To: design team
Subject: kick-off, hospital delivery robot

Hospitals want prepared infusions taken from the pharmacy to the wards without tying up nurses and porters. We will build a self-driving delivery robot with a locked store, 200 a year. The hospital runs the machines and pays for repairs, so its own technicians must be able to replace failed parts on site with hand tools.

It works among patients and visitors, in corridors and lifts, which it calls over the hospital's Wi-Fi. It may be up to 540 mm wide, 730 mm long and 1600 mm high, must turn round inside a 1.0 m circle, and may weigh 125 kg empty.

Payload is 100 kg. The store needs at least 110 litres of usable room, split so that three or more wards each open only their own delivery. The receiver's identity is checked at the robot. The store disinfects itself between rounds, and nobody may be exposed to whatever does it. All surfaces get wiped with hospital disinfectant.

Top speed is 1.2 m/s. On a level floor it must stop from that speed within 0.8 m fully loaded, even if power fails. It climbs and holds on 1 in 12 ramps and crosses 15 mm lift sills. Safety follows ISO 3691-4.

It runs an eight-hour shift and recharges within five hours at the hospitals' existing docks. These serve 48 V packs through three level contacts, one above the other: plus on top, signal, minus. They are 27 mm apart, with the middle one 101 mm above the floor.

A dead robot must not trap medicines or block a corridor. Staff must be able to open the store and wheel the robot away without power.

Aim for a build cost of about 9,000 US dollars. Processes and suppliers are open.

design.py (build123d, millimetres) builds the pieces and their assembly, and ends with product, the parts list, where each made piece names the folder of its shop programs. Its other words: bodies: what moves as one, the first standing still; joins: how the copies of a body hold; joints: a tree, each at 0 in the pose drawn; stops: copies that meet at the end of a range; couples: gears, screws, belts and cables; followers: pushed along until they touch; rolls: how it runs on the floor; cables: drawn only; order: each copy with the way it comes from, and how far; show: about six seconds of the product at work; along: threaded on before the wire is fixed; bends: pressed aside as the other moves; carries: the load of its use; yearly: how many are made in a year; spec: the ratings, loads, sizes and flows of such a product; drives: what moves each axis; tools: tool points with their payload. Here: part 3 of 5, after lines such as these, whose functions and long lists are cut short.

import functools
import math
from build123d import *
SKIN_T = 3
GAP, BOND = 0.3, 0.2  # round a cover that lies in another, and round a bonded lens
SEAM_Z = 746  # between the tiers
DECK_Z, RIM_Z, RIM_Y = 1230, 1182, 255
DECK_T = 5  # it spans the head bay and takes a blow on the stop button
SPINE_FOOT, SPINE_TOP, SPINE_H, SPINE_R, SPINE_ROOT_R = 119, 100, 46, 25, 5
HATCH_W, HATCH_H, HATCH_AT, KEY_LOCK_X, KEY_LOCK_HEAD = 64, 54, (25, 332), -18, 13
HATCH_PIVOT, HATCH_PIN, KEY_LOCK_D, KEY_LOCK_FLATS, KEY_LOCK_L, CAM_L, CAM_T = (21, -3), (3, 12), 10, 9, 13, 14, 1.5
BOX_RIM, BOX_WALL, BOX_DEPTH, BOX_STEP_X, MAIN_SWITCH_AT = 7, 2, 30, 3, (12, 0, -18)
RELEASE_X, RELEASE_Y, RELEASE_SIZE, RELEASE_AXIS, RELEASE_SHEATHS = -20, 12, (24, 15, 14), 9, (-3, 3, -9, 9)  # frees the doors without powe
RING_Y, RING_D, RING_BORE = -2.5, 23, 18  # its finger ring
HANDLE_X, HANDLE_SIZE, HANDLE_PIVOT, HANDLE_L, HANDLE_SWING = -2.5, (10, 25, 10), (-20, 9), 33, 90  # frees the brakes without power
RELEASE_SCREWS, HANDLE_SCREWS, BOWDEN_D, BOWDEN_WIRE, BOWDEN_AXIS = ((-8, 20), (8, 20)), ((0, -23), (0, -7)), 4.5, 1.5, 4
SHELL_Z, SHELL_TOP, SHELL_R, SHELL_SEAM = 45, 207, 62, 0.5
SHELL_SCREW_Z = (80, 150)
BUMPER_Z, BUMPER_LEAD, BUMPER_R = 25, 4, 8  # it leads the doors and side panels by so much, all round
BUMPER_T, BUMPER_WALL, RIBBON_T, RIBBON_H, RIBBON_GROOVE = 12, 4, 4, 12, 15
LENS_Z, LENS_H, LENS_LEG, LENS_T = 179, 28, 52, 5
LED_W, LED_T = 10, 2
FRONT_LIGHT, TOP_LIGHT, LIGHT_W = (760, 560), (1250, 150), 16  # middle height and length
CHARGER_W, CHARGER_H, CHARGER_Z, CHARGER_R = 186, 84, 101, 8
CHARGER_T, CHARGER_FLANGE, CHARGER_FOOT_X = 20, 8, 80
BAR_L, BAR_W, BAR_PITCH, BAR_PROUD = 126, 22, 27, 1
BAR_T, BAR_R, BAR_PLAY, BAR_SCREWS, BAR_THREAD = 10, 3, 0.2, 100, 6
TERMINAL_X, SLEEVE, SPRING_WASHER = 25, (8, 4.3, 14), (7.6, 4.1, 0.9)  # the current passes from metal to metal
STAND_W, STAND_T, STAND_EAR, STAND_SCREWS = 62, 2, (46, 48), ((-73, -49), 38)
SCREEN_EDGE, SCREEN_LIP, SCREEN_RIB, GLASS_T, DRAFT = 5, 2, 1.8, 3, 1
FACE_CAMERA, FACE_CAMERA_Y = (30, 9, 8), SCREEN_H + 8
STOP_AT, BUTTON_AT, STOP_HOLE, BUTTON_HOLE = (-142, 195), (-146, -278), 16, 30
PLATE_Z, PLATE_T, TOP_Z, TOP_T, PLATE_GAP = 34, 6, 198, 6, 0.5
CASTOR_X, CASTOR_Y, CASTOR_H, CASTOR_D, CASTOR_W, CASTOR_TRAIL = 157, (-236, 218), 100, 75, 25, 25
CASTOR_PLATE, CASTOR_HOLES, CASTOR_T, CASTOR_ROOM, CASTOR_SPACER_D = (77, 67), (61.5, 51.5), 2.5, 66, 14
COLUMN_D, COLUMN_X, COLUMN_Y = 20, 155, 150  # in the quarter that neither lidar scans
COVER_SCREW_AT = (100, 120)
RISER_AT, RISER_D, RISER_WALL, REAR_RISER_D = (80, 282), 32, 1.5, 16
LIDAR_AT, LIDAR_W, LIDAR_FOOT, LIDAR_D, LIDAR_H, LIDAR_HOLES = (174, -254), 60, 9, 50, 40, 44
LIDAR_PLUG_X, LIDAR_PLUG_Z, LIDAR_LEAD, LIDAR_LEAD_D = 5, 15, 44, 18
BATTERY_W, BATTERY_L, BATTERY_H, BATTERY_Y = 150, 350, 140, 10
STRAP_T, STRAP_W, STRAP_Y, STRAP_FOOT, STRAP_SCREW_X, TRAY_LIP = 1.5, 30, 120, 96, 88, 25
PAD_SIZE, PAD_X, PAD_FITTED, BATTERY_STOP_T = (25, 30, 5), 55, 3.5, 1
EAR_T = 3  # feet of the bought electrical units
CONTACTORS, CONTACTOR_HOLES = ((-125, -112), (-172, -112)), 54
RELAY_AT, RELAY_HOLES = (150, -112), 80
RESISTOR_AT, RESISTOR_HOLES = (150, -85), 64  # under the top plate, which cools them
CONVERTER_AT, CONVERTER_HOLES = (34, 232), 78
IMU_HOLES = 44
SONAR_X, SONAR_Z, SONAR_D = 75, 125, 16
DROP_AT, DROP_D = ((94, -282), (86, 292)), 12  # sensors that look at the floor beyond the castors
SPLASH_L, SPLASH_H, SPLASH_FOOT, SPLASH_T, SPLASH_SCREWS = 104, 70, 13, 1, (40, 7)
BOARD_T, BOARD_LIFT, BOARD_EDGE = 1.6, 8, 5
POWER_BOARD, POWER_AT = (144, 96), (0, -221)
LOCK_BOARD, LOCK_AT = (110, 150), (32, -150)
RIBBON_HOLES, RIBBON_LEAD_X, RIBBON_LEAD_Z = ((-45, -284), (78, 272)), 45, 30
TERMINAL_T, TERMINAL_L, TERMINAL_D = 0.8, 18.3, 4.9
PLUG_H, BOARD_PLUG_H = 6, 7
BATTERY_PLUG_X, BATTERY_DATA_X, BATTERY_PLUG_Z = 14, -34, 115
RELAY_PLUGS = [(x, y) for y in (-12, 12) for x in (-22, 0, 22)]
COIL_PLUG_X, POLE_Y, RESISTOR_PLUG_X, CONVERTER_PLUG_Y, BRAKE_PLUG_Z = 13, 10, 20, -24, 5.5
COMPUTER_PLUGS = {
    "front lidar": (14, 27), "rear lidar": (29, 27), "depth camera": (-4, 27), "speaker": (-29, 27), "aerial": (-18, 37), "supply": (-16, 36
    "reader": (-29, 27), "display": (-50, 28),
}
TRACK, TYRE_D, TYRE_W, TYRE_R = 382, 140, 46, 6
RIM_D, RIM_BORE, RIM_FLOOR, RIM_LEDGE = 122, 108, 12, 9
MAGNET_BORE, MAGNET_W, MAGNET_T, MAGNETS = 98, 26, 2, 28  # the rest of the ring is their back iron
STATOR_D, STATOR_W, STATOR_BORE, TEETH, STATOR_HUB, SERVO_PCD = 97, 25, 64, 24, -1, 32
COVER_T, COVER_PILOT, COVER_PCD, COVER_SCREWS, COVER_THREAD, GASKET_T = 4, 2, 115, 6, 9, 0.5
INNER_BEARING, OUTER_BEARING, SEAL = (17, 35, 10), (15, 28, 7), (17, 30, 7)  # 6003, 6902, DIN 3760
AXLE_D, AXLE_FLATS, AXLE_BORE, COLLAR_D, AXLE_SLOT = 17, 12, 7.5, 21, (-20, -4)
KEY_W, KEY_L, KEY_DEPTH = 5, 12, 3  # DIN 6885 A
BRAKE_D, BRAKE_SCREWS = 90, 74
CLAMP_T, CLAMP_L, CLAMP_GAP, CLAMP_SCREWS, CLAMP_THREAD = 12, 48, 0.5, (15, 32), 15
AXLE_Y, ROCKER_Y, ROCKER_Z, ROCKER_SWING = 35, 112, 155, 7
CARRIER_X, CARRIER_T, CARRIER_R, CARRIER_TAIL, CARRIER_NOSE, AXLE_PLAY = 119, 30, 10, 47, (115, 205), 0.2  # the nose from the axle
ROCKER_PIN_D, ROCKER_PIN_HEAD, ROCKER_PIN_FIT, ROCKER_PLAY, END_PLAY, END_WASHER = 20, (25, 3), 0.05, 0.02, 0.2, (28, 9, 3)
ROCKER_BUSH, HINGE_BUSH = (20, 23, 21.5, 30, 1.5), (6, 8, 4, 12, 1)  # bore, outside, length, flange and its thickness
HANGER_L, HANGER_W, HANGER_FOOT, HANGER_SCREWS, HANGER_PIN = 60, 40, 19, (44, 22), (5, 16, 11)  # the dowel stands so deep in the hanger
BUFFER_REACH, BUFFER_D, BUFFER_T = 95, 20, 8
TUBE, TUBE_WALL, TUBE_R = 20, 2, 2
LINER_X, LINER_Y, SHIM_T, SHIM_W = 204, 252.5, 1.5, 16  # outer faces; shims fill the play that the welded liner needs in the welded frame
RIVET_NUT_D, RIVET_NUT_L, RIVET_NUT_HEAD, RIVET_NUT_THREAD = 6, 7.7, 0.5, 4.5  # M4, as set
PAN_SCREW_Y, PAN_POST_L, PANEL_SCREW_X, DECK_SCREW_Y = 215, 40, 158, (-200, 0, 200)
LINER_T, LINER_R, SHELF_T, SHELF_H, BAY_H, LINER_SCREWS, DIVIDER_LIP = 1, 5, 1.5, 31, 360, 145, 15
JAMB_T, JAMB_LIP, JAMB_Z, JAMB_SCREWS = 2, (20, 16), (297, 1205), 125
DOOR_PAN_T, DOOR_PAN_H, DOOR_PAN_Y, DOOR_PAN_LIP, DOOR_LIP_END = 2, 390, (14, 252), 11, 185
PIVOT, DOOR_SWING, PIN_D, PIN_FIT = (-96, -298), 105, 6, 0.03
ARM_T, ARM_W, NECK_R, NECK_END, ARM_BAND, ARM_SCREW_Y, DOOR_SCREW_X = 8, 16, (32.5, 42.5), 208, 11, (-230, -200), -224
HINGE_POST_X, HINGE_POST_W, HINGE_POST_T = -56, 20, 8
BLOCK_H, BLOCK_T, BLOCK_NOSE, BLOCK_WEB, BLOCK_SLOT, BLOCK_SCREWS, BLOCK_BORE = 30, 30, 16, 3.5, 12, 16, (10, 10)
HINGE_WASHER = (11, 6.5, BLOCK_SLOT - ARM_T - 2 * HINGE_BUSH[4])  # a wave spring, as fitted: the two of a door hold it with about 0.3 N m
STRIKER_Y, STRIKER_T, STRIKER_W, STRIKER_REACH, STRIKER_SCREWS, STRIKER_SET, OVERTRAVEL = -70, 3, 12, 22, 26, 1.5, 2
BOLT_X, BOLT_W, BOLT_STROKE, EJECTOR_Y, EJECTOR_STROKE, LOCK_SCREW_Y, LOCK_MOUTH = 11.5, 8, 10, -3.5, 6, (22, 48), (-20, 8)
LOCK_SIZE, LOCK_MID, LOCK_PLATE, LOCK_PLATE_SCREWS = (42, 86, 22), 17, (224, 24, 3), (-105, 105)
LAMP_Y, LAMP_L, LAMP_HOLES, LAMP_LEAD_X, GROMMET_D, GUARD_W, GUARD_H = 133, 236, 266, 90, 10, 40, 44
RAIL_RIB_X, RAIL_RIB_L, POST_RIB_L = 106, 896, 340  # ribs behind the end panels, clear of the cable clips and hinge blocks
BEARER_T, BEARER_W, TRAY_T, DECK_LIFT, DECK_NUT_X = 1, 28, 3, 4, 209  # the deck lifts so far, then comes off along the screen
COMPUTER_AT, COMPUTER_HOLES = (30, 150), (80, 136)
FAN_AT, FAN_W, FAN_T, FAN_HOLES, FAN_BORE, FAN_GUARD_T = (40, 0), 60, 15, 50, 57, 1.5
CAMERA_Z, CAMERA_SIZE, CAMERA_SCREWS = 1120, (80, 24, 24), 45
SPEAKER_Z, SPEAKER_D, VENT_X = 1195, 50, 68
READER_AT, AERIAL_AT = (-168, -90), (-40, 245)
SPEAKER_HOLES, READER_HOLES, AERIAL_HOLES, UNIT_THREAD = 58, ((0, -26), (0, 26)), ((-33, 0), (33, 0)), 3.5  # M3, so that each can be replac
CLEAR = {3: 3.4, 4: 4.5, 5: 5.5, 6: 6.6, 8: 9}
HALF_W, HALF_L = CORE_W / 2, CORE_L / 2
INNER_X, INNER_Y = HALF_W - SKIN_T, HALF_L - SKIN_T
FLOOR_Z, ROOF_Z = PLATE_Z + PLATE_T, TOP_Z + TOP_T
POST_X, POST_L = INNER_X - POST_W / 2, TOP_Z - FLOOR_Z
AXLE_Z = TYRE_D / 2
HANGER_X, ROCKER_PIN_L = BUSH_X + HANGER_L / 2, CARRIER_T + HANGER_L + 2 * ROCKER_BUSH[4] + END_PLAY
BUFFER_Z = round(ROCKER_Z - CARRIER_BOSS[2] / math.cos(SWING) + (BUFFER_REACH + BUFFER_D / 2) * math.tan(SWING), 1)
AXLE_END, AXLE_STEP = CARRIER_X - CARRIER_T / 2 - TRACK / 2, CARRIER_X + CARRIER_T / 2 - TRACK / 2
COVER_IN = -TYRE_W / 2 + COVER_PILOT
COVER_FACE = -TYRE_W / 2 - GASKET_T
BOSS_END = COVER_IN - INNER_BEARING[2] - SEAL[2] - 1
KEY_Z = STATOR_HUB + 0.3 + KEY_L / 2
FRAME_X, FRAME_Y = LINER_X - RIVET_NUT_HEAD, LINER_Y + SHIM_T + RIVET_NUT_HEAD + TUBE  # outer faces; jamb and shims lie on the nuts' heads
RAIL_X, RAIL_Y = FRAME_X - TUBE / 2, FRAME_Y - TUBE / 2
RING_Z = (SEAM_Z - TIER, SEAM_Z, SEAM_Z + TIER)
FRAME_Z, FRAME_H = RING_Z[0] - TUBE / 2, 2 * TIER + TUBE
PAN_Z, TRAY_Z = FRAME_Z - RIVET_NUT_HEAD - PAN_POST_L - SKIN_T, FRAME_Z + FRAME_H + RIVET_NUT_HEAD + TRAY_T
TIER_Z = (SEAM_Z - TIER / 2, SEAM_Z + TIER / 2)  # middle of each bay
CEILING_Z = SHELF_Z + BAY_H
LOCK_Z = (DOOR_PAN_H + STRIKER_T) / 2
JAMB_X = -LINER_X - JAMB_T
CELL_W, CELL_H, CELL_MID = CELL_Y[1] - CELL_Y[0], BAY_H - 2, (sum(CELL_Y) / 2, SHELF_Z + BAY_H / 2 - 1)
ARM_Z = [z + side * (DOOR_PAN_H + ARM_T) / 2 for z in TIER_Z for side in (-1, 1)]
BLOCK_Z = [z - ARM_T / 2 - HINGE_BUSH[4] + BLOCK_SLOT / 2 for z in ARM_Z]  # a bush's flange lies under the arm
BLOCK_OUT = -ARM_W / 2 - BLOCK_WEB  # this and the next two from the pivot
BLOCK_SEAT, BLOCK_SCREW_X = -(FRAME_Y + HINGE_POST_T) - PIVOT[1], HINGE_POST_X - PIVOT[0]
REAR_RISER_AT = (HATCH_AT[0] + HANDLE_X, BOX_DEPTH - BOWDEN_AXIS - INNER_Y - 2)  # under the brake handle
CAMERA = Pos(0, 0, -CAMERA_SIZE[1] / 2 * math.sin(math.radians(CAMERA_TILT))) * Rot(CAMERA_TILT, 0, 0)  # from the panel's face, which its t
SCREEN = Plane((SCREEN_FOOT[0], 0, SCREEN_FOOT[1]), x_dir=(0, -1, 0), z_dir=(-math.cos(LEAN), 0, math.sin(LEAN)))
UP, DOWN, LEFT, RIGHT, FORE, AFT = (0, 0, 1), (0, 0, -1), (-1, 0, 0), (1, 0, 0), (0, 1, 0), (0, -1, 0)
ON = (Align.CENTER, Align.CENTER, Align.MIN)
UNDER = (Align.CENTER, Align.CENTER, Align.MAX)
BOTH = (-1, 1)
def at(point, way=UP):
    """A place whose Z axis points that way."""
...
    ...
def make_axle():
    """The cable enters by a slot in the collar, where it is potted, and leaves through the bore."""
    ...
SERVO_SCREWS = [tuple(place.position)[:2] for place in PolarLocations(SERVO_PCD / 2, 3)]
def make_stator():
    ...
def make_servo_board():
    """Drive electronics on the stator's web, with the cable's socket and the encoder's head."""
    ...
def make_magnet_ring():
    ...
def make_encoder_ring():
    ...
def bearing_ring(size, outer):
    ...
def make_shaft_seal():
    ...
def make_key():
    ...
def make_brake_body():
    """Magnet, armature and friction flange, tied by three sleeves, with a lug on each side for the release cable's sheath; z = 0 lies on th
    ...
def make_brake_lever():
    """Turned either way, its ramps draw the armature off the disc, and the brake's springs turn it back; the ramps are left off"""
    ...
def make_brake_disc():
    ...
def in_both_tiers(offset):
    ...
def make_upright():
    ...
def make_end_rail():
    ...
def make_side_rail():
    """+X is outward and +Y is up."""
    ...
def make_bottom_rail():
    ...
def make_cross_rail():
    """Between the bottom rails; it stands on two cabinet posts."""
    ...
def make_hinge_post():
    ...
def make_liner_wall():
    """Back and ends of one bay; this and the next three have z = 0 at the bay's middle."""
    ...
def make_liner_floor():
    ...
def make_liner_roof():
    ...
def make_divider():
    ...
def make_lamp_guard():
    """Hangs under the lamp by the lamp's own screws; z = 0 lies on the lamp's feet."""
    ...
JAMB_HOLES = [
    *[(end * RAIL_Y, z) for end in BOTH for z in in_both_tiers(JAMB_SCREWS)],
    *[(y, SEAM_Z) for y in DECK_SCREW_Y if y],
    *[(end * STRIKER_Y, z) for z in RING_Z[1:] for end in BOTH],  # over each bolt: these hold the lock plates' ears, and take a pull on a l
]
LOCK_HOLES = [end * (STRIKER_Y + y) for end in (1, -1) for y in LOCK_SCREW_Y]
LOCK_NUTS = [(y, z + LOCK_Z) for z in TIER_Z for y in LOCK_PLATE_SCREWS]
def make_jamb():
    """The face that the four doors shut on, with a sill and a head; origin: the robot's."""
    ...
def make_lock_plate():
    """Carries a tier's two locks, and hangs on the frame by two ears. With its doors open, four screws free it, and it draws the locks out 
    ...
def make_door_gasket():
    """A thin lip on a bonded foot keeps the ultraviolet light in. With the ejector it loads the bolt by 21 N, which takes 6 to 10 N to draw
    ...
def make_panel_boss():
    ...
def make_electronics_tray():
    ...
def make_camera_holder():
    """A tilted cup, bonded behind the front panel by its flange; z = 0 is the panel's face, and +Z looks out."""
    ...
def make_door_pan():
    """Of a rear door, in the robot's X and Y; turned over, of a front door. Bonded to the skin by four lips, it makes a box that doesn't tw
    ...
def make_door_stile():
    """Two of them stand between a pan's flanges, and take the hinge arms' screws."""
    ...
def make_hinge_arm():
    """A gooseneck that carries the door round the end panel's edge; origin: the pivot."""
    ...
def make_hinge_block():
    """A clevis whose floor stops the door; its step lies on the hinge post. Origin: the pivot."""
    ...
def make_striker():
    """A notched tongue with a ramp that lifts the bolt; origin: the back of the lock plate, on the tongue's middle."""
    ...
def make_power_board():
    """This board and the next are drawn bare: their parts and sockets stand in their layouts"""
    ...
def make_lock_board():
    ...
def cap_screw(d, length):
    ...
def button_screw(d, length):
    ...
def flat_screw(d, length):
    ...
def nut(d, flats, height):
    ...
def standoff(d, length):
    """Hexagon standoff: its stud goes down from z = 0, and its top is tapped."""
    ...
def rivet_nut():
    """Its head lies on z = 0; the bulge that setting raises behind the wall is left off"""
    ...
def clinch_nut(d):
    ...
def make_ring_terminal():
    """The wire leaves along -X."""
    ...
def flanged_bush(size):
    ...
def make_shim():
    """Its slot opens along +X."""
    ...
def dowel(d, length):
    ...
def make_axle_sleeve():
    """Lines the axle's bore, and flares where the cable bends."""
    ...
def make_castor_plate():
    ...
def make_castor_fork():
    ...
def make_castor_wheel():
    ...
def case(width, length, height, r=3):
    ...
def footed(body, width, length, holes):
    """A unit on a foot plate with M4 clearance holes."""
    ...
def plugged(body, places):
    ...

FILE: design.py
def make_battery():
    """Charge, power and data sockets at the rear, and the main switch's at the front."""
    with BuildPart() as pack:
        Box(BATTERY_W, BATTERY_L, BATTERY_H, align=ON)
        fillet(pack.edges(), 5)
        with Locations([(side * BATTERY_PLUG_X, -BATTERY_L / 2, BATTERY_PLUG_Z) for side in BOTH]):
            Box(20, 2 * PLUG_H, 12)
    return plugged(pack.part, [at((BATTERY_PLUG_X, BATTERY_L / 2, BATTERY_PLUG_Z), FORE), at((BATTERY_DATA_X, -BATTERY_L / 2, BATTERY_PLUG_Z), AFT)])


CONTACTOR_H, RELAY_SIZE, RESISTOR_SIZE, CONVERTER_SIZE, IMU_SIZE, COMPUTER_SIZE = 52, (66, 46, 56), (50, 26, 16), (58, 64, 30), (30, 30, 10), (104, 122, 44)


def make_contactor():
    with BuildPart() as can:
        Cylinder(20, CONTACTOR_H - 8, align=ON)
        with GridLocations(0, 2 * POLE_Y, 1, 2):
            Cylinder(4, CONTACTOR_H, align=ON)
        with Locations((COIL_PLUG_X, 0, CONTACTOR_H - 8)):
            add(plug())
    return footed(can.part, 20, CONTACTOR_HOLES + 12, [(0, end * CONTACTOR_HOLES / 2) for end in BOTH])


def make_safety_relay():
    return footed(plugged(case(*RELAY_SIZE), standing(RELAY_PLUGS, RELAY_SIZE[2])), RELAY_HOLES + 12, 24, [(side * RELAY_HOLES / 2, 0) for side in BOTH])


def finned(size, pitch):
    with BuildPart() as body:
        add(case(*size))
        with Locations((0, 0, size[2])):
            with GridLocations(pitch, 0, int(size[0] / pitch) - 1, 1):
                Box(pitch / 2, size[1], 8, mode=Mode.SUBTRACT)
    return body.part


def make_braking_resistor():
    return footed(
        plugged(finned(RESISTOR_SIZE, 7), [(RESISTOR_PLUG_X, 0, RESISTOR_SIZE[2])]), RESISTOR_HOLES + 10, 20,
        [(side * RESISTOR_HOLES / 2, 0) for side in BOTH],
    )


def make_converter():
    return footed(
        plugged(finned(CONVERTER_SIZE, 7), [(0, CONVERTER_PLUG_Y, CONVERTER_SIZE[2])]), 30, CONVERTER_HOLES + 10,
        [(0, end * CONVERTER_HOLES / 2) for end in BOTH],
    )


def make_inertial_sensor():
    return footed(
        plugged(case(*IMU_SIZE), [Plane((0, IMU_SIZE[1] / 2, IMU_SIZE[2] / 2), RIGHT, FORE).location]), IMU_HOLES + 10, 16,
        [(side * IMU_HOLES / 2, 0) for side in BOTH],
    )


def computer_port(name):
    """Five ports look forward, two to the rear and the display's to the left."""
    along, z = COMPUTER_PLUGS[name]
    if name == "display":
        return at((-COMPUTER_SIZE[0] / 2, along, z), LEFT)
    end = -1 if name in ("supply", "reader") else 1
    return at((along, end * COMPUTER_SIZE[1] / 2, z), (0, end, 0))


def make_computer():
    return footed(
        plugged(finned(COMPUTER_SIZE, 8), [computer_port(name) for name in COMPUTER_PLUGS]), COMPUTER_HOLES[0] + 14, COMPUTER_HOLES[1] + 10,
        corners(COMPUTER_HOLES[0] / 2, COMPUTER_HOLES[1] / 2),
    )


def make_lidar():
    """Supply and Ethernet plugs lie under the scan, on its blind side. Without its two screws it lifts out of the slot cover and slides from under the pan."""
    with BuildPart() as lidar:
        add(case(LIDAR_W, LIDAR_W, LIDAR_FOOT, 4))
        chamfer(lidar.edges().group_by(Axis.Z)[-1], 1.5)
        Cylinder(LIDAR_D / 2, LIDAR_H, align=ON)
        fillet(lidar.edges().group_by(Axis.Z)[-1], 4)
        with GridLocations(LIDAR_HOLES, LIDAR_HOLES, 2, 2):
            Hole(1.5, LIDAR_FOOT - 2)
        with Locations((0, 0, LIDAR_FOOT)):
            Box(4 * LIDAR_PLUG_X + 2, LIDAR_D / 2, LIDAR_PLUG_Z - LIDAR_FOOT + 5, align=(Align.CENTER, Align.MIN, Align.MIN))
    return plugged(lidar.part, [Plane((side * LIDAR_PLUG_X, LIDAR_D / 2, LIDAR_PLUG_Z), UP, FORE).location for side in BOTH])


def barrel(flange, rise, d, depth):
    """A panel-mounted unit: a flat head on z = 0 and a threaded barrel behind it."""
    return turned([(0, rise), (flange / 2 - 1, rise), (flange / 2, rise - 1), (flange / 2, 0), (d / 2, 0), (d / 2, -depth), (0, -depth)])


SONAR_L, DROP_L, BUTTON_L, STOP_L = 22, 26, 22, 24


def make_sonar():
    return barrel(22, 1.5, SONAR_D, SONAR_L)


def make_drop_sensor():
    return barrel(17, 1.5, DROP_D, DROP_L)


def make_start_button():
    with BuildPart() as button:
        add(barrel(38, 3, BUTTON_HOLE, BUTTON_L))
        with Locations((0, 0, 2)):
            add(ring(28, 25, 1), mode=Mode.SUBTRACT)
    return button.part


def make_stop_body():
    with BuildPart() as body:
        add(barrel(20, 5, STOP_HOLE, STOP_L))
        with Locations((0, 0, 5)):
            Hole(6.05, 10)
    return body.part


def make_stop_head():
    with BuildPart() as head:
        with Locations((0, 0, 9)):
            Cylinder(15, 10, align=ON)
        fillet(head.edges().group_by(Axis.Z)[-1], 7)
        with Locations((0, 0, -1)):
            Cylinder(6, 11, align=ON)
    return head.part


def make_main_switch():
    with BuildPart() as switch:
        Box(21, 15, 2, align=ON)
        Box(16, 10, 5, align=ON)
        Box(19, 12.7, 11, align=UNDER)
        Box(7.8, 4.8, 17, align=UNDER)
    return switch.part


RELEASE_END = RELEASE_Y + RELEASE_SIZE[1]


def make_release_body():
    """Holds the four sheaths, and guides the ring's rod and cross head; z = 0 lies on the box's floor."""
    with BuildPart() as body:
        with Locations((0, RELEASE_Y, 0)):
            Box(*RELEASE_SIZE, align=(Align.CENTER, Align.MIN, Align.MIN))
        with Locations((0, RELEASE_END - 1.5, RELEASE_AXIS)):
            Box(RELEASE_SIZE[0] - 3, BOLT_STROKE + 2, 4.2, align=(Align.CENTER, Align.MAX, Align.CENTER), mode=Mode.SUBTRACT)
            Box(4.2, RELEASE_SIZE[1], 4.2, align=(Align.CENTER, Align.MAX, Align.CENTER), mode=Mode.SUBTRACT)
        with Locations(standing(RELEASE_SCREWS, 0, DOWN)):
            Hole(1.5, 5)
    return body.part


def make_release_ring():
    """A finger draws it down through the open hatch, and its spring draws it back."""
    with BuildPart() as pull:
        with BuildSketch(Plane.XY.offset(RELEASE_AXIS)):
            with Locations((0, RELEASE_END - 1.5)):
                Rectangle(RELEASE_SIZE[0] - 3.2, 2, align=(Align.CENTER, Align.MAX))
                Rectangle(4, RELEASE_END - RING_Y, align=(Align.CENTER, Align.MAX))
            with Locations((0, RING_Y)):
                Circle(RING_D / 2)
                Circle(RING_BORE / 2, mode=Mode.SUBTRACT)
        extrude(amount=2, both=True)
    return pull.part

def make_handle_base():
    """Holds two sheaths and the switch; its top and the end of its slot stop the handle. z = 0 lies on the box's floor."""
    (y, z), (width, length, height) = HANDLE_PIVOT, HANDLE_SIZE
    with BuildPart() as base:
        with Locations((0, y - 7, 0)):
            Box(width, length, height, align=(Align.CENTER, Align.MIN, Align.MIN))
            Box(width, 13, z + 5, align=(Align.CENTER, Align.MIN, Align.MIN))
        with Locations((0, y - 4, z - 4.1)):
            Box(4.2, 10, height, align=(Align.CENTER, Align.MIN, Align.MIN), mode=Mode.SUBTRACT)
        with Locations(at((0, y, z), RIGHT)):
            Cylinder(1.5, width)
        with Locations([at((side * (BOWDEN_D + GAP) / 2, y - 7, BOWDEN_AXIS), AFT) for side in BOTH]):
            Hole(BOWDEN_WIRE / 2 + 0.1, 12.5)
        with Locations(standing(HANDLE_SCREWS, 0, DOWN)):
            Hole(1.5, 4.5)
    return base.part


def make_brake_handle():
    """Swung out through the open hatch it draws both cables with about 30 N at its tip, and latches there; crank and catch are left off"""
    y, z = HANDLE_PIVOT
    with BuildPart() as handle:
        with Locations(at((0, y, z), RIGHT)):
            Cylinder(4, 4)
        with Locations((0, y + HANDLE_L, HANDLE_SIZE[2])):
            Box(4, HANDLE_L, 3, align=(Align.CENTER, Align.MAX, Align.MIN))
            Box(HANDLE_SIZE[0] - 1, 12, 3, align=(Align.CENTER, Align.MAX, Align.MIN))
        with Locations(at((0, y, z), RIGHT)):
            Hole(1.55)
    return handle.part


def make_key_lock():
    with BuildPart() as lock:
        add(barrel(KEY_LOCK_HEAD, 1.5, KEY_LOCK_D, KEY_LOCK_L))
        with GridLocations(0, KEY_LOCK_FLATS + 2, 1, 2):
            Box(KEY_LOCK_D, 2, KEY_LOCK_L, align=UNDER, mode=Mode.SUBTRACT)
        Hole(3.55)
        with Locations((0, 0, 1.5)):
            Hole(4.3, 1.5)
    return lock.part


def make_key_plug():
    """Its square end drives the cam."""
    end = -KEY_LOCK_L - 0.1
    with BuildPart() as core:
        add(turned([(0, end), (3.5, end), (3.5, 0.05), (4.25, 0.05), (4.25, 1.5), (0, 1.5)]))
        with Locations((0, 0, end)):
            Box(4.5, 4.5, CAM_T - 0.1, align=UNDER)
            Hole(1.5, 6)
        with Locations((0, 0, 1.5)):
            Box(1.2, 5, 8, align=UNDER, mode=Mode.SUBTRACT)
    return core.part


def make_key_cam():
    with BuildPart() as cam:
        with BuildSketch():
            with Locations((2 - CAM_L / 2, 0)):
                SlotOverall(CAM_L + 4, 8)
            Rectangle(4.6, 4.6, mode=Mode.SUBTRACT)
        extrude(amount=-CAM_T)
    return cam.part


def make_display():
    with BuildPart() as display:
        extrude(screen_outline(SKIN_T + GAP), amount=-GLASS_T)
        extrude(screen_outline(9), amount=-14)
        with Locations((*SCREEN_LEAD, -14)):
            Box(20, 12, 10, align=UNDER)
    return display.part


def make_face_camera():
    with BuildPart() as camera:
        Box(*FACE_CAMERA, align=UNDER)
        with GridLocations(14, 0, 2, 1):
            Hole(3, 1)
    return camera.part


def make_depth_camera():
    width, height, depth = CAMERA_SIZE
    with BuildPart() as camera:
        with BuildSketch():
            SlotOverall(width, height)
        extrude(amount=-depth)
        with GridLocations(22, 0, 3, 1):
            Hole(5, 0.6)
        with Locations([(side * CAMERA_SCREWS / 2, 0, -depth) for side in BOTH]):
            Hole(1.5, 6)
    return camera.part


def make_speaker():
    """Two tapped ears take the screws through the front panel."""
    r = SPEAKER_D / 2
    with BuildPart() as speaker:
        add(turned([(r, 0), (r, -3), (12, -10), (12, -16), (0, -16), (0, -4), (8, -6), (r - 3, 0)]))
        with Locations([(side * SPEAKER_HOLES / 2, 0, 0) for side in BOTH]):
            Box(12, 9, 3, align=UNDER)
            Hole(1.5, 4)
    return speaker.part


def make_fan():
    with BuildPart() as fan:
        add(case(FAN_W, FAN_W, FAN_T, 4))
        Hole(FAN_BORE / 2)
        with GridLocations(FAN_HOLES, FAN_HOLES, 2, 2):
            Hole(CLEAR[4] / 2)
        Cylinder(14, FAN_T - 1, align=ON)
        with PolarLocations(FAN_BORE / 4 + 1, 3):
            Box(FAN_BORE / 2, 3, 2, align=ON)
        with Locations((0, 0, FAN_T / 2 + 1)):
            with PolarLocations(20, 7):
                Box(14, 13, 1, rotation=(40, 0, 0))
    return fan.part


def make_fan_guard():
    with BuildPart() as guard:
        with BuildSketch():
            for r in range(28, 6, -7):
                Circle(r + FAN_GUARD_T / 2)
                Circle(r - FAN_GUARD_T / 2, mode=Mode.SUBTRACT)
            with PolarLocations(20, 4, 45):
                Rectangle(26, FAN_GUARD_T)
            with GridLocations(FAN_HOLES, FAN_HOLES, 2, 2):
                Circle(CLEAR[4] / 2 + FAN_GUARD_T)
                Circle(CLEAR[4] / 2, mode=Mode.SUBTRACT)
        extrude(amount=FAN_GUARD_T)
    return guard.part


READER_SIZE, AERIAL_SIZE = (44, 64, 10), (80, 20, 4)
AERIAL_LEAD_Z = DECK_Z + SPINE_H - DECK_T - AERIAL_SIZE[2] / 2


def deck_unit(size, holes):
    """Hangs under the deck by threads in its top."""
    with BuildPart() as unit:
        add(case(*size))
        with Locations([(x, y, size[2]) for x, y in holes]):
            Hole(1.5, UNIT_THREAD)
    return unit.part


def make_corner_leds():
    r = SHELL_R - (SKIN_T + LENS_T + LED_T) / 2
    with BuildPart() as strip:
        extrude(bent([(12 - LENS_LEG, -r), (r, -r), (r, LENS_LEG - 12)], LED_T, r - LED_T / 2), amount=LED_W / 2, both=True)
    return strip.part


def make_ribbon_switch():
    with BuildPart() as ribbon:
        extrude(ribbon_groove(), amount=-RIBBON_H)
        split(bisect_by=Plane.XZ.offset(20))
    return ribbon.part


BATTEN_H, LAMP_D = 18, 16


def make_lamp_batten():
    """Ballast and holders; z = 0 lies on the roof."""
    with BuildPart() as batten:
        Box(LAMP_HOLES + 14, 20, 1.5, align=UNDER)
        Box(LAMP_L, 24, BATTEN_H, align=UNDER)
        with GridLocations(LAMP_L - 12, 0, 2, 1):
            Box(12, 20, BATTEN_H + LAMP_D + 5, align=UNDER)
        with GridLocations(LAMP_HOLES, 0, 2, 1):
            Hole(CLEAR[3] / 2)
        add(make_lamp_tube(), mode=Mode.SUBTRACT)
        with Locations((LAMP_LEAD_X, 0, 0)):  # room for the roof's grommet
            Hole(GROMMET_D / 2 + 2.5, 2.5)
    return batten.part


def make_lamp_tube():
    with BuildPart() as tube:
        with Locations((0, 0, -BATTEN_H - 3 - LAMP_D / 2)):
            Cylinder(LAMP_D / 2, LAMP_L - 24, rotation=(0, 90, 0))
            with GridLocations(0, 4.75, 1, 2):  # pins of the G5 caps
                Cylinder(1.2, LAMP_L - 10, rotation=(0, 90, 0))
    return tube.part


def make_lock_case():
    """Solenoid lock with an ejector, a door switch and an eye for a pull cable; origin as the striker's."""
    with BuildPart() as lock:
        with Locations((LOCK_SIZE[0] / 2, LOCK_MID, 0)):
            Box(*LOCK_SIZE)
        with Locations((0, LOCK_MOUTH[0], 0)):
            Box(STRIKER_REACH + 2, LOCK_MOUTH[1] - LOCK_MOUTH[0], STRIKER_T + 3, align=(Align.MIN, Align.MIN, Align.CENTER), mode=Mode.SUBTRACT)
        with Locations((BOLT_X, 0.9, 0)):
            Box(BOLT_W + 0.1, 30.2 + BOLT_STROKE, BOLT_W + 0.1, align=(Align.CENTER, Align.MIN, Align.CENTER), mode=Mode.SUBTRACT)
        with Locations(at((STRIKER_REACH, EJECTOR_Y, 0), RIGHT)):
            Cylinder(2.05, 14, align=ON, mode=Mode.SUBTRACT)
            with Locations((0, 0, 12 - EJECTOR_STROKE)):
                Cylinder(3.55, EJECTOR_STROKE + 2, align=ON, mode=Mode.SUBTRACT)
        with Locations([at((0, y, 0), LEFT) for y in LOCK_SCREW_Y]):
            Hole(2, 6)
    return plugged(lock.part, [at((LOCK_SIZE[0], LOCK_MID, 0), RIGHT)])


def grommet(panel):
    """Its groove takes a sheet that stands on z = 0."""
    bore, groove, flange = 3.2, GROMMET_D / 2, GROMMET_D / 2 + 2
    return turned([(bore, -2), (groove - 0.5, -2), (groove + 0.6, 0), (groove, 0), (groove, panel), (flange, panel), (flange, panel + 2), (bore, panel + 2)])


CLIP_SIZE, SADDLE_SIZE = (42, 14), (72, 23)


def cable_clip(width, height):
    """A hinged loop on an adhesive foot; the cables run along Y."""
    with BuildPart() as clip:
        with BuildSketch(Plane.XZ):
            with Locations((0, height / 2)):
                RectangleRounded(width, height, 2)
                RectangleRounded(width - 3, height - 3, 1, mode=Mode.SUBTRACT)
        extrude(amount=4, both=True)
        Box(width, 16, 1, align=ON)
    return clip.part


def make_lock_bolt():
    x0, x1 = BOLT_X - BOLT_W / 2, BOLT_X + BOLT_W / 2
    with BuildPart() as bolt:
        with BuildSketch():
            Polygon((x0, 7), (x0 + 5, 1), (x1, 1), (x1, 31), (x0, 31), align=None)
        extrude(amount=BOLT_W / 2, both=True)
    return bolt.part


def make_lock_ejector():
    with BuildPart() as pin:
        with Locations(at((STRIKER_REACH, EJECTOR_Y, 0), RIGHT)):
            add(turned([(0, 0), (2, 0), (2, 12), (3.5, 12), (3.5, 14), (0, 14)]))
    return pin.part


# ---------------------------------------------------------------- places

SIDES = [Rot(0, 0, turn) for turn in (0, 180)]  # right and left, or rear and front
WHEELS = [Pos(0, AXLE_Y) * side * Pos(TRACK / 2, 0, AXLE_Z) * Rot(0, 90, 0) for side in SIDES]
CARRIERS = [Pos(side * CARRIER_X, AXLE_Y, AXLE_Z) for side in (1, -1)]
PIVOTS = [Pos(0, ROCKER_Y, ROCKER_Z) * side for side in SIDES]  # +X is outward
BRACKETS = [Pos(0, CASTOR_Y[1], CASTOR_H) * side * Pos(CASTOR_X, 0) for side in SIDES]
PIN_ENDS = [pivot * at((CARRIER_X - CARRIER_T / 2 + ROCKER_PIN_L, 0, 0), RIGHT) for pivot in PIVOTS]
CELLS = [(z, end, Rot(flip, 0, 0)) for z in TIER_Z for end, flip in ((1, 0), (-1, 180))]  # lower rear, lower front, upper rear, upper front
ARMS = [Pos(PIVOT[0], end * PIVOT[1], z + side * (DOOR_PAN_H + ARM_T) / 2) * flip for z, end, flip in CELLS for side in BOTH]
BLOCKS = [Pos(0, 0, BLOCK_Z[0] - ARM_Z[0]) * arm for arm in ARMS]
LOCKS = [Pos(JAMB_X, end * STRIKER_Y, z + LOCK_Z) * flip for z, end, flip in CELLS]
LAMPS = [Pos(0, -end * LAMP_Y, z + CEILING_Z) for z, end, _ in CELLS]
POWER_Z, LOCK_BOARD_Z = FLOOR_Z + BOARD_LIFT, TRAY_Z + BOARD_LIFT
BOARD_POSTS = [(*p, z) for centre, size, z in ((POWER_AT, POWER_BOARD, FLOOR_Z), (LOCK_AT, LOCK_BOARD, TRAY_Z)) for p in around(centre, board_holes(size))]

# On the heads of the rivet nuts
LINER_SEATS = [Plane((x, y, z), (-x, 0, 0), (0, -y, 0)).location for z in in_both_tiers(LINER_SCREWS) for x, y in corners(RAIL_X, LINER_Y + SHIM_T)]
JAMB_SEATS = [at((-LINER_X, y, z), LEFT) for y, z in JAMB_HOLES]
PANEL_POSTS = [turn * at((side * PANEL_SCREW_X, -FRAME_Y - RIVET_NUT_HEAD, z), AFT) for turn in SIDES for side in BOTH for z in RING_Z]
DECK_POSTS = [turn * at((LINER_X, y, RING_Z[2]), RIGHT) for turn in SIDES for y in DECK_SCREW_Y]
TRAY_SEATS = standing(corners(RAIL_X, PAN_SCREW_Y), TRAY_Z - TRAY_T)
PAN_POSTS = standing(corners(RAIL_X, PAN_SCREW_Y), FRAME_Z - RIVET_NUT_HEAD, DOWN)
RIVET_NUTS = [seat * Pos(0, 0, -RIVET_NUT_HEAD) for seat in (*LINER_SEATS, *JAMB_SEATS, *PANEL_POSTS, *DECK_POSTS, *TRAY_SEATS, *PAN_POSTS)]
PANEL_POST_L, DECK_POST_L = INNER_Y - FRAME_Y - RIVET_NUT_HEAD, INNER_X - BEARER_T - LINER_X

STRIKER_NUTS = [at((DOOR_SCREW_X, end * STRIKER_Y + side * STRIKER_SCREWS / 2, z + DOOR_PAN_H / 2 - DOOR_PAN_T), DOWN) for z, end, _ in CELLS for side in BOTH]
CONVERTER_Z, STRAP_Z = FLOOR_Z + BATTERY_STOP_T, FLOOR_Z + STRAP_T
CLIPS = [Plane((x, end * FRAME_Y, z), RIGHT, (0, end, 0)).location for x, end, rings in ((RISER_AT[0], 1, RING_Z), (LOCK_AT[0], -1, RING_Z[1:])) for z in rings]
RAIL_RIBS = [Plane((RAIL_RIB_X, end * INNER_Y, SEAM_Z), UP, (end, 0, 0)).location for end in BOTH]
POST_RIBS = [Plane((HINGE_POST_X, end * INNER_Y, z), UP, (end, 0, 0)).location for end in BOTH for z in TIER_Z]
SADDLE_Z = 146
SADDLES = [Plane((x, y, SADDLE_Z), UP, (x, 0, 0)).location for x, y in around((0, BATTERY_Y), corners(BATTERY_W / 2 + 2 * STRAP_T, STRAP_Y))]


def rear(x, z, out=0):
    """On the rear face, looking out."""
    return Plane.XZ.offset(HALF_L + out).location * Pos(x, z)


def front(x, z, out=0):
    return SIDES[1] * rear(-x, z, out)


def copies(places, piece):
    return [place * piece for place in places]


if __name__ == "__main__":
    m4x6, m4x8, m4x10, m4x12 = (button_screw(4, length) for length in (6, 8, 10, 12))
    hatch, key_lock = rear(*HATCH_AT, -SKIN_T), rear(HATCH_AT[0] + KEY_LOCK_X, HATCH_AT[1])
    battery, camera = Pos(0, BATTERY_Y), front(0, CAMERA_Z) * CAMERA
    terminals = [rear(TERMINAL_X, z, BAR_PROUD - BAR_T) * Rot(180, 0, 0) for z in BAR_Z]
    assembly = Compound(children=[
        Pos(0, 0, PLATE_Z) * make_base_plate(),  # Base plate-1
        Pos(0, 0, TOP_Z) * make_top_plate(),  # Top plate-1
        *copies([Pos(x, y, FLOOR_Z) * SIDES[x < 0] for x, y in POSTS], make_base_post()),  # Base post
        *copies(standing(SPACERS, FLOOR_Z), make_plate_spacer()),  # Plate spacer
        *copies(standing([*POSTS, *SPACERS], PLATE_Z, DOWN), button_screw(6, 20)),  # Plate screw
        *copies(standing([*POSTS, *SPACERS], ROOF_Z), flat_screw(6, 20)),  # Top screw
        *copies(standing(STOP_POSTS, BUFFER_Z + BUFFER_T), make_stop_post()),  # Stop post
        *copies(standing(STOP_POSTS, BUFFER_Z), make_buffer()),  # Buffer
        *copies([pivot * Pos(HANGER_X, 0) for pivot in PIVOTS], make_rocker_hanger()),  # Rocker hanger
        *copies(standing(HANGER_PINS, TOP_Z - HANGER_PIN[2]), dowel(*HANGER_PIN[:2])),  # Hanger pin
        *copies(standing(HANGER_HOLES, ROOF_Z), flat_screw(6, 20)),  # Hanger screw
        *copies([pivot * at((HANGER_X + side * HANGER_L / 2, 0, 0), (side, 0, 0)) for pivot in PIVOTS for side in BOTH], flanged_bush(ROCKER_BUSH)),  # Rocker bush
        *copies([end * Pos(0, 0, -ROCKER_PIN_L) for end in PIN_ENDS], make_rocker_pin()),  # Rocker pin
        *copies(PIN_ENDS, ring(*END_WASHER)),  # End washer
        *copies([end * Pos(0, 0, END_WASHER[2]) for end in PIN_ENDS], cap_screw(8, 16)),  # End screw
        *copies(CARRIERS, make_carrier()),  # Carrier
        *copies(BRACKETS, make_castor_bracket()),  # Castor bracket
        *copies([bracket * place for bracket in BRACKETS for place in standing(BRACKET_HOLES, 0, DOWN)], flat_screw(6, 25)),  # Bracket screw
        *copies([c * Pos(0, 0, -AXLE_FLATS / 2) for c in CARRIERS], make_axle_clamp()),  # Axle clamp
        *copies([c * p for c in CARRIERS for p in standing(CLAMP_HOLES, -AXLE_FLATS / 2 - CLAMP_T, DOWN)], cap_screw(6, 25)),  # Clamp screw
        *copies(WHEELS, make_axle()),  # Axle
        *copies([w * Pos(KEY_DEPTH - AXLE_D / 2, 0, KEY_Z) for w in WHEELS], make_key()),  # Key
        *copies([w * Pos(0, 0, AXLE_END) for w in WHEELS], make_axle_sleeve()),  # Axle sleeve
        *copies(WHEELS, make_stator()),  # Stator
        *copies(WHEELS, make_servo_board()),  # Servo board
        *copies([w * place for w in WHEELS for place in standing(SERVO_SCREWS, STATOR_HUB - BOARD_T, DOWN)], button_screw(3, 6)),  # Servo screw
        *copies(WHEELS, make_wheel_rim()),  # Wheel rim
        *copies(WHEELS, make_tyre()),  # Tyre
        *copies([w * Pos(0, 0, RIM_LEDGE - MAGNET_W) for w in WHEELS], make_magnet_ring()),  # Magnet ring
        *copies(WHEELS, make_wheel_cover()),  # Wheel cover
        *copies([w * Pos(0, 0, COVER_FACE) for w in WHEELS], make_cover_gasket()),  # Cover gasket
        *copies([w * Rot(0, 0, 360 * k / COVER_SCREWS) * at((COVER_PCD / 2, 0, COVER_FACE - COVER_T), DOWN) for w in WHEELS for k in range(COVER_SCREWS)], cap_screw(3, 12)),  # Cover screw
        *copies([w * Pos(0, 0, COVER_IN) for w in WHEELS], make_encoder_ring()),  # Encoder ring
        *copies([w * Pos(0, 0, RIM_FLOOR) for w in WHEELS], bearing_ring(OUTER_BEARING, False)),  # Rim bearing inner
        *copies([w * Pos(0, 0, RIM_FLOOR) for w in WHEELS], bearing_ring(OUTER_BEARING, True)),  # Rim bearing outer
        *copies([w * Pos(0, 0, COVER_IN - INNER_BEARING[2]) for w in WHEELS], bearing_ring(INNER_BEARING, False)),  # Cover bearing inner
        *copies([w * Pos(0, 0, COVER_IN - INNER_BEARING[2]) for w in WHEELS], bearing_ring(INNER_BEARING, True)),  # Cover bearing outer
        *copies([w * Pos(0, 0, BOSS_END) for w in WHEELS], make_shaft_seal()),  # Shaft seal
        *copies([w * Pos(0, 0, AXLE_STEP) for w in WHEELS], make_brake_body()),  # Brake body
        *copies([w * Pos(0, 0, AXLE_STEP) for w in WHEELS], make_brake_lever()),  # Brake lever
        *copies([w * Pos(0, 0, BOSS_END + 0.5) for w in WHEELS], make_brake_disc()),  # Brake disc
        *copies([w * at((0, end * BRAKE_SCREWS / 2, AXLE_END), DOWN) for w in WHEELS for end in BOTH], cap_screw(5, 40)),  # Brake screw
        *copies(standing(CASTOR_SPACERS, CASTOR_H), make_castor_spacer()),  # Castor spacer
        *copies(standing([*CASTOR_SPACERS, *STOP_POSTS], ROOF_Z), flat_screw(6, 20)),  # Spacer screw
        *copies(standing(CASTORS, CASTOR_H), make_castor_plate()),  # Castor plate
        *copies(standing(CASTORS, CASTOR_H), make_castor_fork()),  # Castor fork
        *copies(standing(CASTORS, CASTOR_H), make_castor_wheel()),  # Castor wheel
        *copies(standing([p for castor in CASTORS for p in around(castor, CASTOR_PATTERN)], CASTOR_H - CASTOR_T, DOWN), cap_screw(6, 12)),  # Castor screw
        *copies([Pos(0, 0, FLOOR_Z) * guard for guard in SPLASH_GUARDS], make_splash_guard()),  # Splash guard
        *copies(standing(SPLASH_HOLES, FLOOR_Z + SPLASH_T), m4x6),  # Guard screw
        *copies(standing(DROP_SENSORS, PLATE_Z, DOWN), make_drop_sensor()),  # Drop sensor
        *copies(standing(DROP_SENSORS, FLOOR_Z), nut(DROP_D, 15, 4)),  # Drop sensor nut
        battery * Pos(0, 0, FLOOR_Z) * make_battery_tray(),  # Battery tray-1
        battery * Pos(0, 0, STRAP_Z) * make_battery(),  # Battery-1
        *copies([battery * Pos(0, end * STRAP_Y, STRAP_Z) for end in BOTH], make_battery_strap()),  # Battery strap
        *copies(standing(around((0, BATTERY_Y), corners(PAD_X, STRAP_Y)), STRAP_Z + BATTERY_H + PAD_FITTED - PAD_SIZE[2]), case(*PAD_SIZE, 1)),  # Battery pad
        *copies(standing(around((0, BATTERY_Y), STRAP_SCREWS), STRAP_Z + STRAP_T), m4x8),  # Strap screw
        Pos(0, 0, FLOOR_Z) * make_battery_stop(),  # Battery stop-1
        *copies(SADDLES, cable_clip(*SADDLE_SIZE)),  # Cable saddle
        *copies(CLIPS, cable_clip(*CLIP_SIZE)),  # Cable clip
        *copies(standing(RIBBON_HOLES, PLATE_Z), grommet(PLATE_T)),  # Plate grommet
        *copies([lamp * Pos(LAMP_LEAD_X, 0) for lamp in LAMPS], grommet(SHELF_T)),  # Roof grommet
        *copies(standing(CONTACTORS, FLOOR_Z), make_contactor()),  # Contactor
        Pos(*RELAY_AT, FLOOR_Z) * make_safety_relay(),  # Safety relay-1
        *copies([Plane((x, y, TOP_Z), (-x, 0, 0), DOWN).location for x, y in RESISTORS], make_braking_resistor()),  # Braking resistor
        *copies(standing(RESISTOR_SCREWS, TOP_Z - EAR_T, DOWN), m4x8),  # Resistor screw
        Pos(*CONVERTERS[0], CONVERTER_Z) * make_converter(),  # Converter 24 V-1
        Pos(*CONVERTERS[1], CONVERTER_Z) * make_converter(),  # Converter 12 V-1
        *copies(standing(UNIT_SCREWS, FLOOR_Z + EAR_T) + standing(CONVERTER_SCREWS, CONVERTER_Z + EAR_T), m4x8),  # Unit screw
        Pos(*POWER_AT, POWER_Z) * make_power_board(),  # Power board-1
        Pos(*LOCK_AT, LOCK_BOARD_Z) * make_lock_board(),  # Lock board-1
        *copies([Pos(p) for p in BOARD_POSTS], standoff(3, BOARD_LIFT)),  # Board standoff
        *copies([Pos(p) * Pos(0, 0, BOARD_LIFT + BOARD_T) for p in BOARD_POSTS], button_screw(3, 6)),  # Board screw
        rear(0, CHARGER_Z) * make_charging_block(),  # Charging block-1
        *copies([rear(0, z, BAR_PROUD - BAR_T) for z in BAR_Z], make_charging_bar()),  # Charging bar
        *copies(terminals, ring(*SLEEVE)),  # Terminal sleeve
        *copies([seat * Pos(0, 0, SLEEVE[2]) for seat in terminals], make_ring_terminal()),  # Ring terminal
        *copies([seat * Pos(0, 0, SLEEVE[2] + TERMINAL_T) for seat in terminals], ring(*SPRING_WASHER)),  # Terminal washer
        *copies([seat * Pos(0, 0, SLEEVE[2] + TERMINAL_T + SPRING_WASHER[2]) for seat in terminals], cap_screw(4, 20)),  # Terminal screw
        *copies([rear(side * BAR_SCREWS / 2, z, -CHARGER_T) * Rot(180, 0, 0) for z in BAR_Z for side in BOTH], cap_screw(4, 16)),  # Bar screw
        *copies(standing(CHARGER_FEET, PLATE_Z, DOWN), button_screw(5, 20)),  # Block screw
        *copies([Pos(0, 0, ROOF_Z) * lidar for lidar in LIDARS], make_lidar()),  # Lidar
        *copies(standing(LIDAR_SCREWS, TOP_Z, DOWN), button_screw(3, 12)),  # Lidar screw
        Pos(0, 0, TOP_Z) * Rot(180, 0, 0) * make_inertial_sensor(),  # Inertial sensor-1
        *copies([at((side * IMU_HOLES / 2, 0, TOP_Z - EAR_T), DOWN) for side in BOTH], m4x8),  # Sensor screw
        Pos(*RISER_AT, TOP_Z) * make_riser_tube(),  # Riser tube-1
        Pos(*REAR_RISER_AT, TOP_Z) * make_rear_riser(),  # Rear riser-1
        *copies(standing(COLUMNS, ROOF_Z), make_cabinet_post()),  # Cabinet post
        *copies(standing(COLUMNS, TOP_Z, DOWN) + standing(COLUMNS, FRAME_Z + TUBE_WALL), cap_screw(8, 20)),  # Post screw
        make_rear_shell(),  # Rear shell-1
        SIDES[1] * make_front_shell(),  # Front shell-1
        *copies([at((x / POST_X * HALF_W, y, z), (x, 0, 0)) for x, y in POSTS for z in SHELL_SCREW_Z], button_screw(4, 12)),  # Shell screw
        *copies(LENSES, make_corner_lens()),  # Corner lens
        *copies(LENSES, make_corner_leds()),  # Corner LEDs
        *copies([front(side * SONAR_X, SONAR_Z) for side in BOTH], make_sonar()),  # Sonar
        *copies([front(side * SONAR_X, SONAR_Z, -SKIN_T - 4) for side in BOTH], nut(SONAR_D, 20, 4)),  # Sonar nut

        *copies([Pos(0, 0, BUMPER_Z) * end for end in SIDES], make_bumper()),  # Bumper
        *copies([Pos(0, 0, BUMPER_Z + RIBBON_GROOVE) * end for end in SIDES], make_ribbon_switch()),  # Ribbon switch
        Pos(0, 0, ROOF_Z) * make_slot_cover(),  # Slot cover-1
        *copies(standing(corners(*COVER_SCREW_AT), ROOF_Z + SKIN_T), m4x8),  # Slot screw
        *copies([Pos(x, y, SEAM_Z) * turn for (x, y), turn in zip(corners(RAIL_X, RAIL_Y), (Rot(0, 0, 0), Rot(0, 180, 0), Rot(180, 0, 0), Rot(0, 0, 180)))], make_upright()),  # Upright
        *copies([side * Pos(RAIL_X, 0, RING_Z[0]) * Rot(90, 0, 0) for side in SIDES], make_bottom_rail()),  # Bottom rail
        *copies([Plane((0, end * COLUMN_Y, RING_Z[0]), FORE, RIGHT).location for end in BOTH], make_cross_rail()),  # Cross rail
        *copies([side * Pos(RAIL_X, 0, z) * Rot(90, 0, 0) for z in RING_Z[1:] for side in SIDES], make_side_rail()),  # Side rail
        *copies([end * Pos(0, -RAIL_Y, z) * Rot(0, 90, 0) for z in RING_Z for end in SIDES], make_end_rail()),  # End rail
        *copies([Pos(HINGE_POST_X, y * (FRAME_Y + HINGE_POST_T / 2), SEAM_Z) * end for y, end in zip(BOTH, SIDES)], make_hinge_post()),  # Hinge post
        *copies(RIVET_NUTS, rivet_nut()),  # Rivet nut
        Pos(0, 0, PAN_Z) * make_cabinet_pan(),  # Cabinet pan-1
        *copies(PAN_POSTS, standoff(4, PAN_POST_L)),  # Pan standoff
        *copies(standing(corners(RAIL_X, PAN_SCREW_Y), PAN_Z, DOWN), m4x8),  # Pan screw
        *copies([Pos(0, 0, z) for z in TIER_Z], make_liner_wall()),  # Liner wall
        *copies([Pos(0, 0, z) for z in TIER_Z], make_liner_floor()),  # Liner floor
        *copies([Pos(0, 0, z) for z in TIER_Z], make_liner_roof()),  # Liner roof
        *copies([Pos(0, 0, z) for z in TIER_Z], make_divider()),  # Divider
        *copies(LINER_SEATS, make_shim()),  # Liner shim
        *copies([seat * Pos(0, 0, SHIM_T + LINER_T) for seat in LINER_SEATS], m4x12),  # Liner screw
        *copies([lamp * Pos(side * LAMP_HOLES / 2, 0, SHELF_T) for lamp in LAMPS for side in BOTH], clinch_nut(3)),  # Lamp nut
        *copies(LAMPS, make_lamp_batten()),  # Lamp batten
        *copies(LAMPS, make_lamp_tube()),  # Lamp tube
        *copies([lamp * Pos(0, 0, -1.5) for lamp in LAMPS], make_lamp_guard()),  # Lamp guard
        *copies([lamp * at((side * LAMP_HOLES / 2, 0, -1.5 - LINER_T), DOWN) for lamp in LAMPS for side in BOTH], button_screw(3, 6)),  # Lamp screw
        make_jamb(),  # Jamb-1
        *copies([seat * Pos(0, 0, JAMB_T) for seat in JAMB_SEATS[:-4]], m4x10),  # Jamb screw
        *copies([Plane((JAMB_X, -end * CELL_MID[0], z + CELL_MID[1]), AFT, LEFT).location for z, end, _ in CELLS], make_door_gasket()),  # Door gasket
        *copies(LOCKS, make_lock_case()),  # Lock case
        *copies(LOCKS, make_lock_bolt()),  # Lock bolt
        *copies(LOCKS, make_lock_ejector()),  # Lock ejector
        *copies([Plane((JAMB_X, 0, z + LOCK_Z), AFT, LEFT).location for z in TIER_Z], make_lock_plate()),  # Lock plate
        *copies([at((JAMB_X - LOCK_PLATE[2], y, z + LOCK_Z), LEFT) for z in TIER_Z for y in LOCK_HOLES], m4x8),  # Lock screw
        *copies([at((-LINER_X, y, z), RIGHT) for y, z in LOCK_NUTS], clinch_nut(4)),  # Jamb nut
        *copies([at((JAMB_X - LOCK_PLATE[2], y, z), LEFT) for y, z in LOCK_NUTS], m4x8),  # Lock plate screw
        *copies([seat * Pos(0, 0, JAMB_T + LOCK_PLATE[2]) for seat in JAMB_SEATS[-4:]], button_screw(4, 16)),  # Ear screw
        *copies(BLOCKS, make_hinge_block()),  # Hinge block
        *copies([block * Pos(0, 0, -BLOCK_H / 2) for block in BLOCKS], dowel(PIN_D, BLOCK_H)),  # Hinge pin
        *copies([block * at((BLOCK_SCREW_X, BLOCK_OUT + BLOCK_BORE[1], side * BLOCK_SCREWS / 2), AFT) for block in BLOCKS for side in BOTH], cap_screw(5, 25)),  # Hinge screw
        *copies(ARMS, make_hinge_arm()),  # Hinge arm
        *copies([at(arm.position + Vector(0, 0, side * ARM_T / 2), (0, 0, side)) for arm in ARMS for side in BOTH], flanged_bush(HINGE_BUSH)),  # Hinge bush
        *copies([Pos(arm.position) * Pos(0, 0, ARM_T / 2 + HINGE_BUSH[4]) for arm in ARMS], ring(*HINGE_WASHER)),  # Hinge washer
        *copies([Pos(0, 0, z) * flip for z, _, flip in CELLS], make_door_pan()),  # Door pan
        *copies([Pos(DOOR_SCREW_X, end * y, z - DOOR_PAN_H / 2 + DOOR_PAN_T) for z, end, _ in CELLS for y in ARM_SCREW_Y], make_door_stile()),  # Door stile
        *copies([at((DOOR_SCREW_X, end * y, z + side * (DOOR_PAN_H / 2 + ARM_T)), (0, 0, side)) for z, end, _ in CELLS for side in BOTH for y in ARM_SCREW_Y], button_screw(5, 20)),  # Arm screw
        *copies(LOCKS, make_striker()),  # Striker
        *copies(STRIKER_NUTS, clinch_nut(4)),  # Striker nut
        *copies([Pos(seat.position) * Pos(0, 0, DOOR_PAN_T + STRIKER_T) for seat in STRIKER_NUTS], m4x8),  # Striker screw
        *copies([Pos(0, 0, SEAM_Z) * Rot(flip, 0, 0) for flip in (0, 180)], make_door_skin_a()),  # Door skin A
        *copies([Pos(0, 0, SEAM_Z) * Rot(flip, 0, 0) for flip in (0, 180)], make_door_skin_b()),  # Door skin B
        *copies([Pos(0, 0, SEAM_Z) * turn for turn in (Rot(0, 180, 0), Rot(0, 0, 180))], make_side_panel()),  # Side panel
        *copies([at((LINER_X, y, z), RIGHT) for y, z in PANEL_BOSSES], make_panel_boss()),  # Panel boss
        *copies([at((LINER_X - LINER_T, y, z), LEFT) for y, z in PANEL_BOSSES], button_screw(3.5, 13)),  # Boss screw
        *copies(PANEL_POSTS, standoff(4, PANEL_POST_L)),  # Panel standoff
        *copies([post * Pos(0, 0, PANEL_POST_L + SKIN_T) for post in PANEL_POSTS], m4x8),  # Panel screw
        make_rear_panel(),  # Rear panel-1
        hatch * make_switch_box(),  # Switch box-1
        hatch * Pos(MAIN_SWITCH_AT) * Rot(0, 0, 90) * make_main_switch(),  # Main switch-1
        hatch * Pos(RELEASE_X, 0, -BOX_DEPTH) * make_release_body(),  # Release body-1
        hatch * Pos(RELEASE_X, 0, -BOX_DEPTH) * make_release_ring(),  # Release ring-1
        hatch * Pos(HANDLE_X, 0, -BOX_DEPTH) * make_handle_base(),  # Handle base-1
        hatch * Pos(HANDLE_X, 0, -BOX_DEPTH) * make_brake_handle(),  # Brake handle-1
        *copies([hatch * place for place in standing(BOX_SCREWS, -BOX_DEPTH - BOX_WALL, DOWN)], button_screw(3, 6)),  # Release screw
        hatch * make_hatch(),  # Hatch-1
        *copies([hatch * at((HATCH_PIVOT[0], end * (HATCH_H / 2 + BOX_RIM), HATCH_PIVOT[1]), (0, -end, 0)) for end in BOTH], dowel(*HATCH_PIN)),  # Hatch pin
        key_lock * make_key_lock(),  # Key lock-1
        key_lock * make_key_plug(),  # Key plug-1
        key_lock * Pos(0, 0, -SKIN_T - 4) * nut(KEY_LOCK_D, 13, 4),  # Key lock nut-1
        key_lock * Pos(0, 0, -KEY_LOCK_L - 0.1) * make_key_cam(),  # Key cam-1
        key_lock * at((0, 0, -KEY_LOCK_L - 0.1 - CAM_T), DOWN) * button_screw(3, 6),  # Cam screw-1
        SIDES[1] * make_front_panel(),  # Front panel-1
        *copies(RAIL_RIBS, make_rail_rib()),  # Rail rib
        *copies(POST_RIBS, make_post_rib()),  # Post rib
        front(0, FRONT_LIGHT[0], 1 - LENS_T) * Rot(0, 0, 90) * make_front_lens(),  # Front lens-1
        front(0, FRONT_LIGHT[0], 1 - LENS_T - LED_T) * case(LED_W, FRONT_LIGHT[1] - 20, LED_T, 1),  # Front LEDs-1
        front(0, TOP_LIGHT[0], 1 - LENS_T) * make_top_lens(),  # Top lens-1
        front(0, TOP_LIGHT[0], 1 - LENS_T - LED_T) * case(TOP_LIGHT[1] - 20, LED_W, LED_T, 1),  # Top LEDs-1
        front(0, CAMERA_Z) * make_camera_holder(),  # Camera holder-1
        camera * make_depth_camera(),  # Depth camera-1
        *copies([camera * at((side * CAMERA_SCREWS / 2, 0, -SKIN_T - CAMERA_SIZE[2]), DOWN) for side in BOTH], button_screw(3, 8)),  # Camera screw
        front(0, SPEAKER_Z, -SKIN_T) * make_speaker(),  # Speaker-1
        *copies([front(side * SPEAKER_HOLES / 2, SPEAKER_Z) for side in BOTH], button_screw(3, 8)),  # Speaker screw
        Pos(0, 0, TRAY_Z - TRAY_T) * make_electronics_tray(),  # Electronics tray-1
        *copies(standing(TRAY_NUTS[4], TRAY_Z - TRAY_T, DOWN), clinch_nut(4)),  # Tray nut
        *copies(standing(TRAY_NUTS[3], TRAY_Z - TRAY_T, DOWN), clinch_nut(3)),  # Board nut
        *copies([seat * Pos(0, 0, TRAY_T) for seat in TRAY_SEATS], m4x12),  # Tray screw
        Pos(*COMPUTER_AT, TRAY_Z) * make_computer(),  # Computer-1
        *copies(standing(COMPUTER_FEET, TRAY_Z + EAR_T), m4x10),  # Computer screw
        Pos(*FAN_AT, TRAY_Z) * make_fan(),  # Fan-1
        Pos(*FAN_AT, TRAY_Z + FAN_T) * make_fan_guard(),  # Fan guard-1
        *copies(standing(FAN_SCREWS, TRAY_Z + FAN_T + FAN_GUARD_T), button_screw(4, 25)),  # Fan screw
        make_screen_stand(),  # Screen stand-1
        *copies(standing(STAND_FEET, TRAY_Z + STAND_T), m4x8),  # Stand screw
        make_deck(),  # Deck-1
        *copies([side * Pos(INNER_X, 0, RING_Z[2]) for side in SIDES], make_deck_bearer()),  # Deck bearer
        *copies([side * Plane.YZ.offset(INNER_X).location * Pos(0, RING_Z[2]) for side in SIDES], make_rim_strip()),  # Rim strip
        *copies(DECK_POSTS, standoff(4, DECK_POST_L)),  # Deck standoff
        *copies([post * Pos(0, 0, HALF_W - LINER_X) for post in DECK_POSTS], m4x10),  # Deck screw
        *copies(standing(DECK_NUTS, DECK_Z - DECK_T - BEARER_T, DOWN), clinch_nut(3)),  # Deck nut
        *copies(standing(DECK_NUTS, DECK_Z), flat_screw(3, 8)),  # Deck top screw
        Pos(*STOP_AT, DECK_Z) * make_stop_body(),  # Stop button-1
        Pos(*STOP_AT, DECK_Z) * make_stop_head(),  # Stop head-1
        Pos(*STOP_AT, DECK_Z - DECK_T - 4) * nut(STOP_HOLE, 20, 4),  # Stop nut-1
        Pos(*BUTTON_AT, DECK_Z) * make_start_button(),  # Start button-1
        Pos(*BUTTON_AT, DECK_Z - DECK_T - 4) * nut(BUTTON_HOLE, 36, 4),  # Start nut-1
        Pos(*READER_AT, DECK_Z - DECK_T - READER_SIZE[2]) * deck_unit(READER_SIZE, READER_HOLES),  # Card reader-1
        Pos(*AERIAL_AT, DECK_Z + SPINE_H - DECK_T - AERIAL_SIZE[2]) * deck_unit(AERIAL_SIZE, AERIAL_HOLES),  # Aerial-1
        *copies(DECK_UNIT_SEATS, flat_screw(3, 8)),  # Deck unit screw
        SCREEN.location * make_screen_shell(),  # Screen shell-1
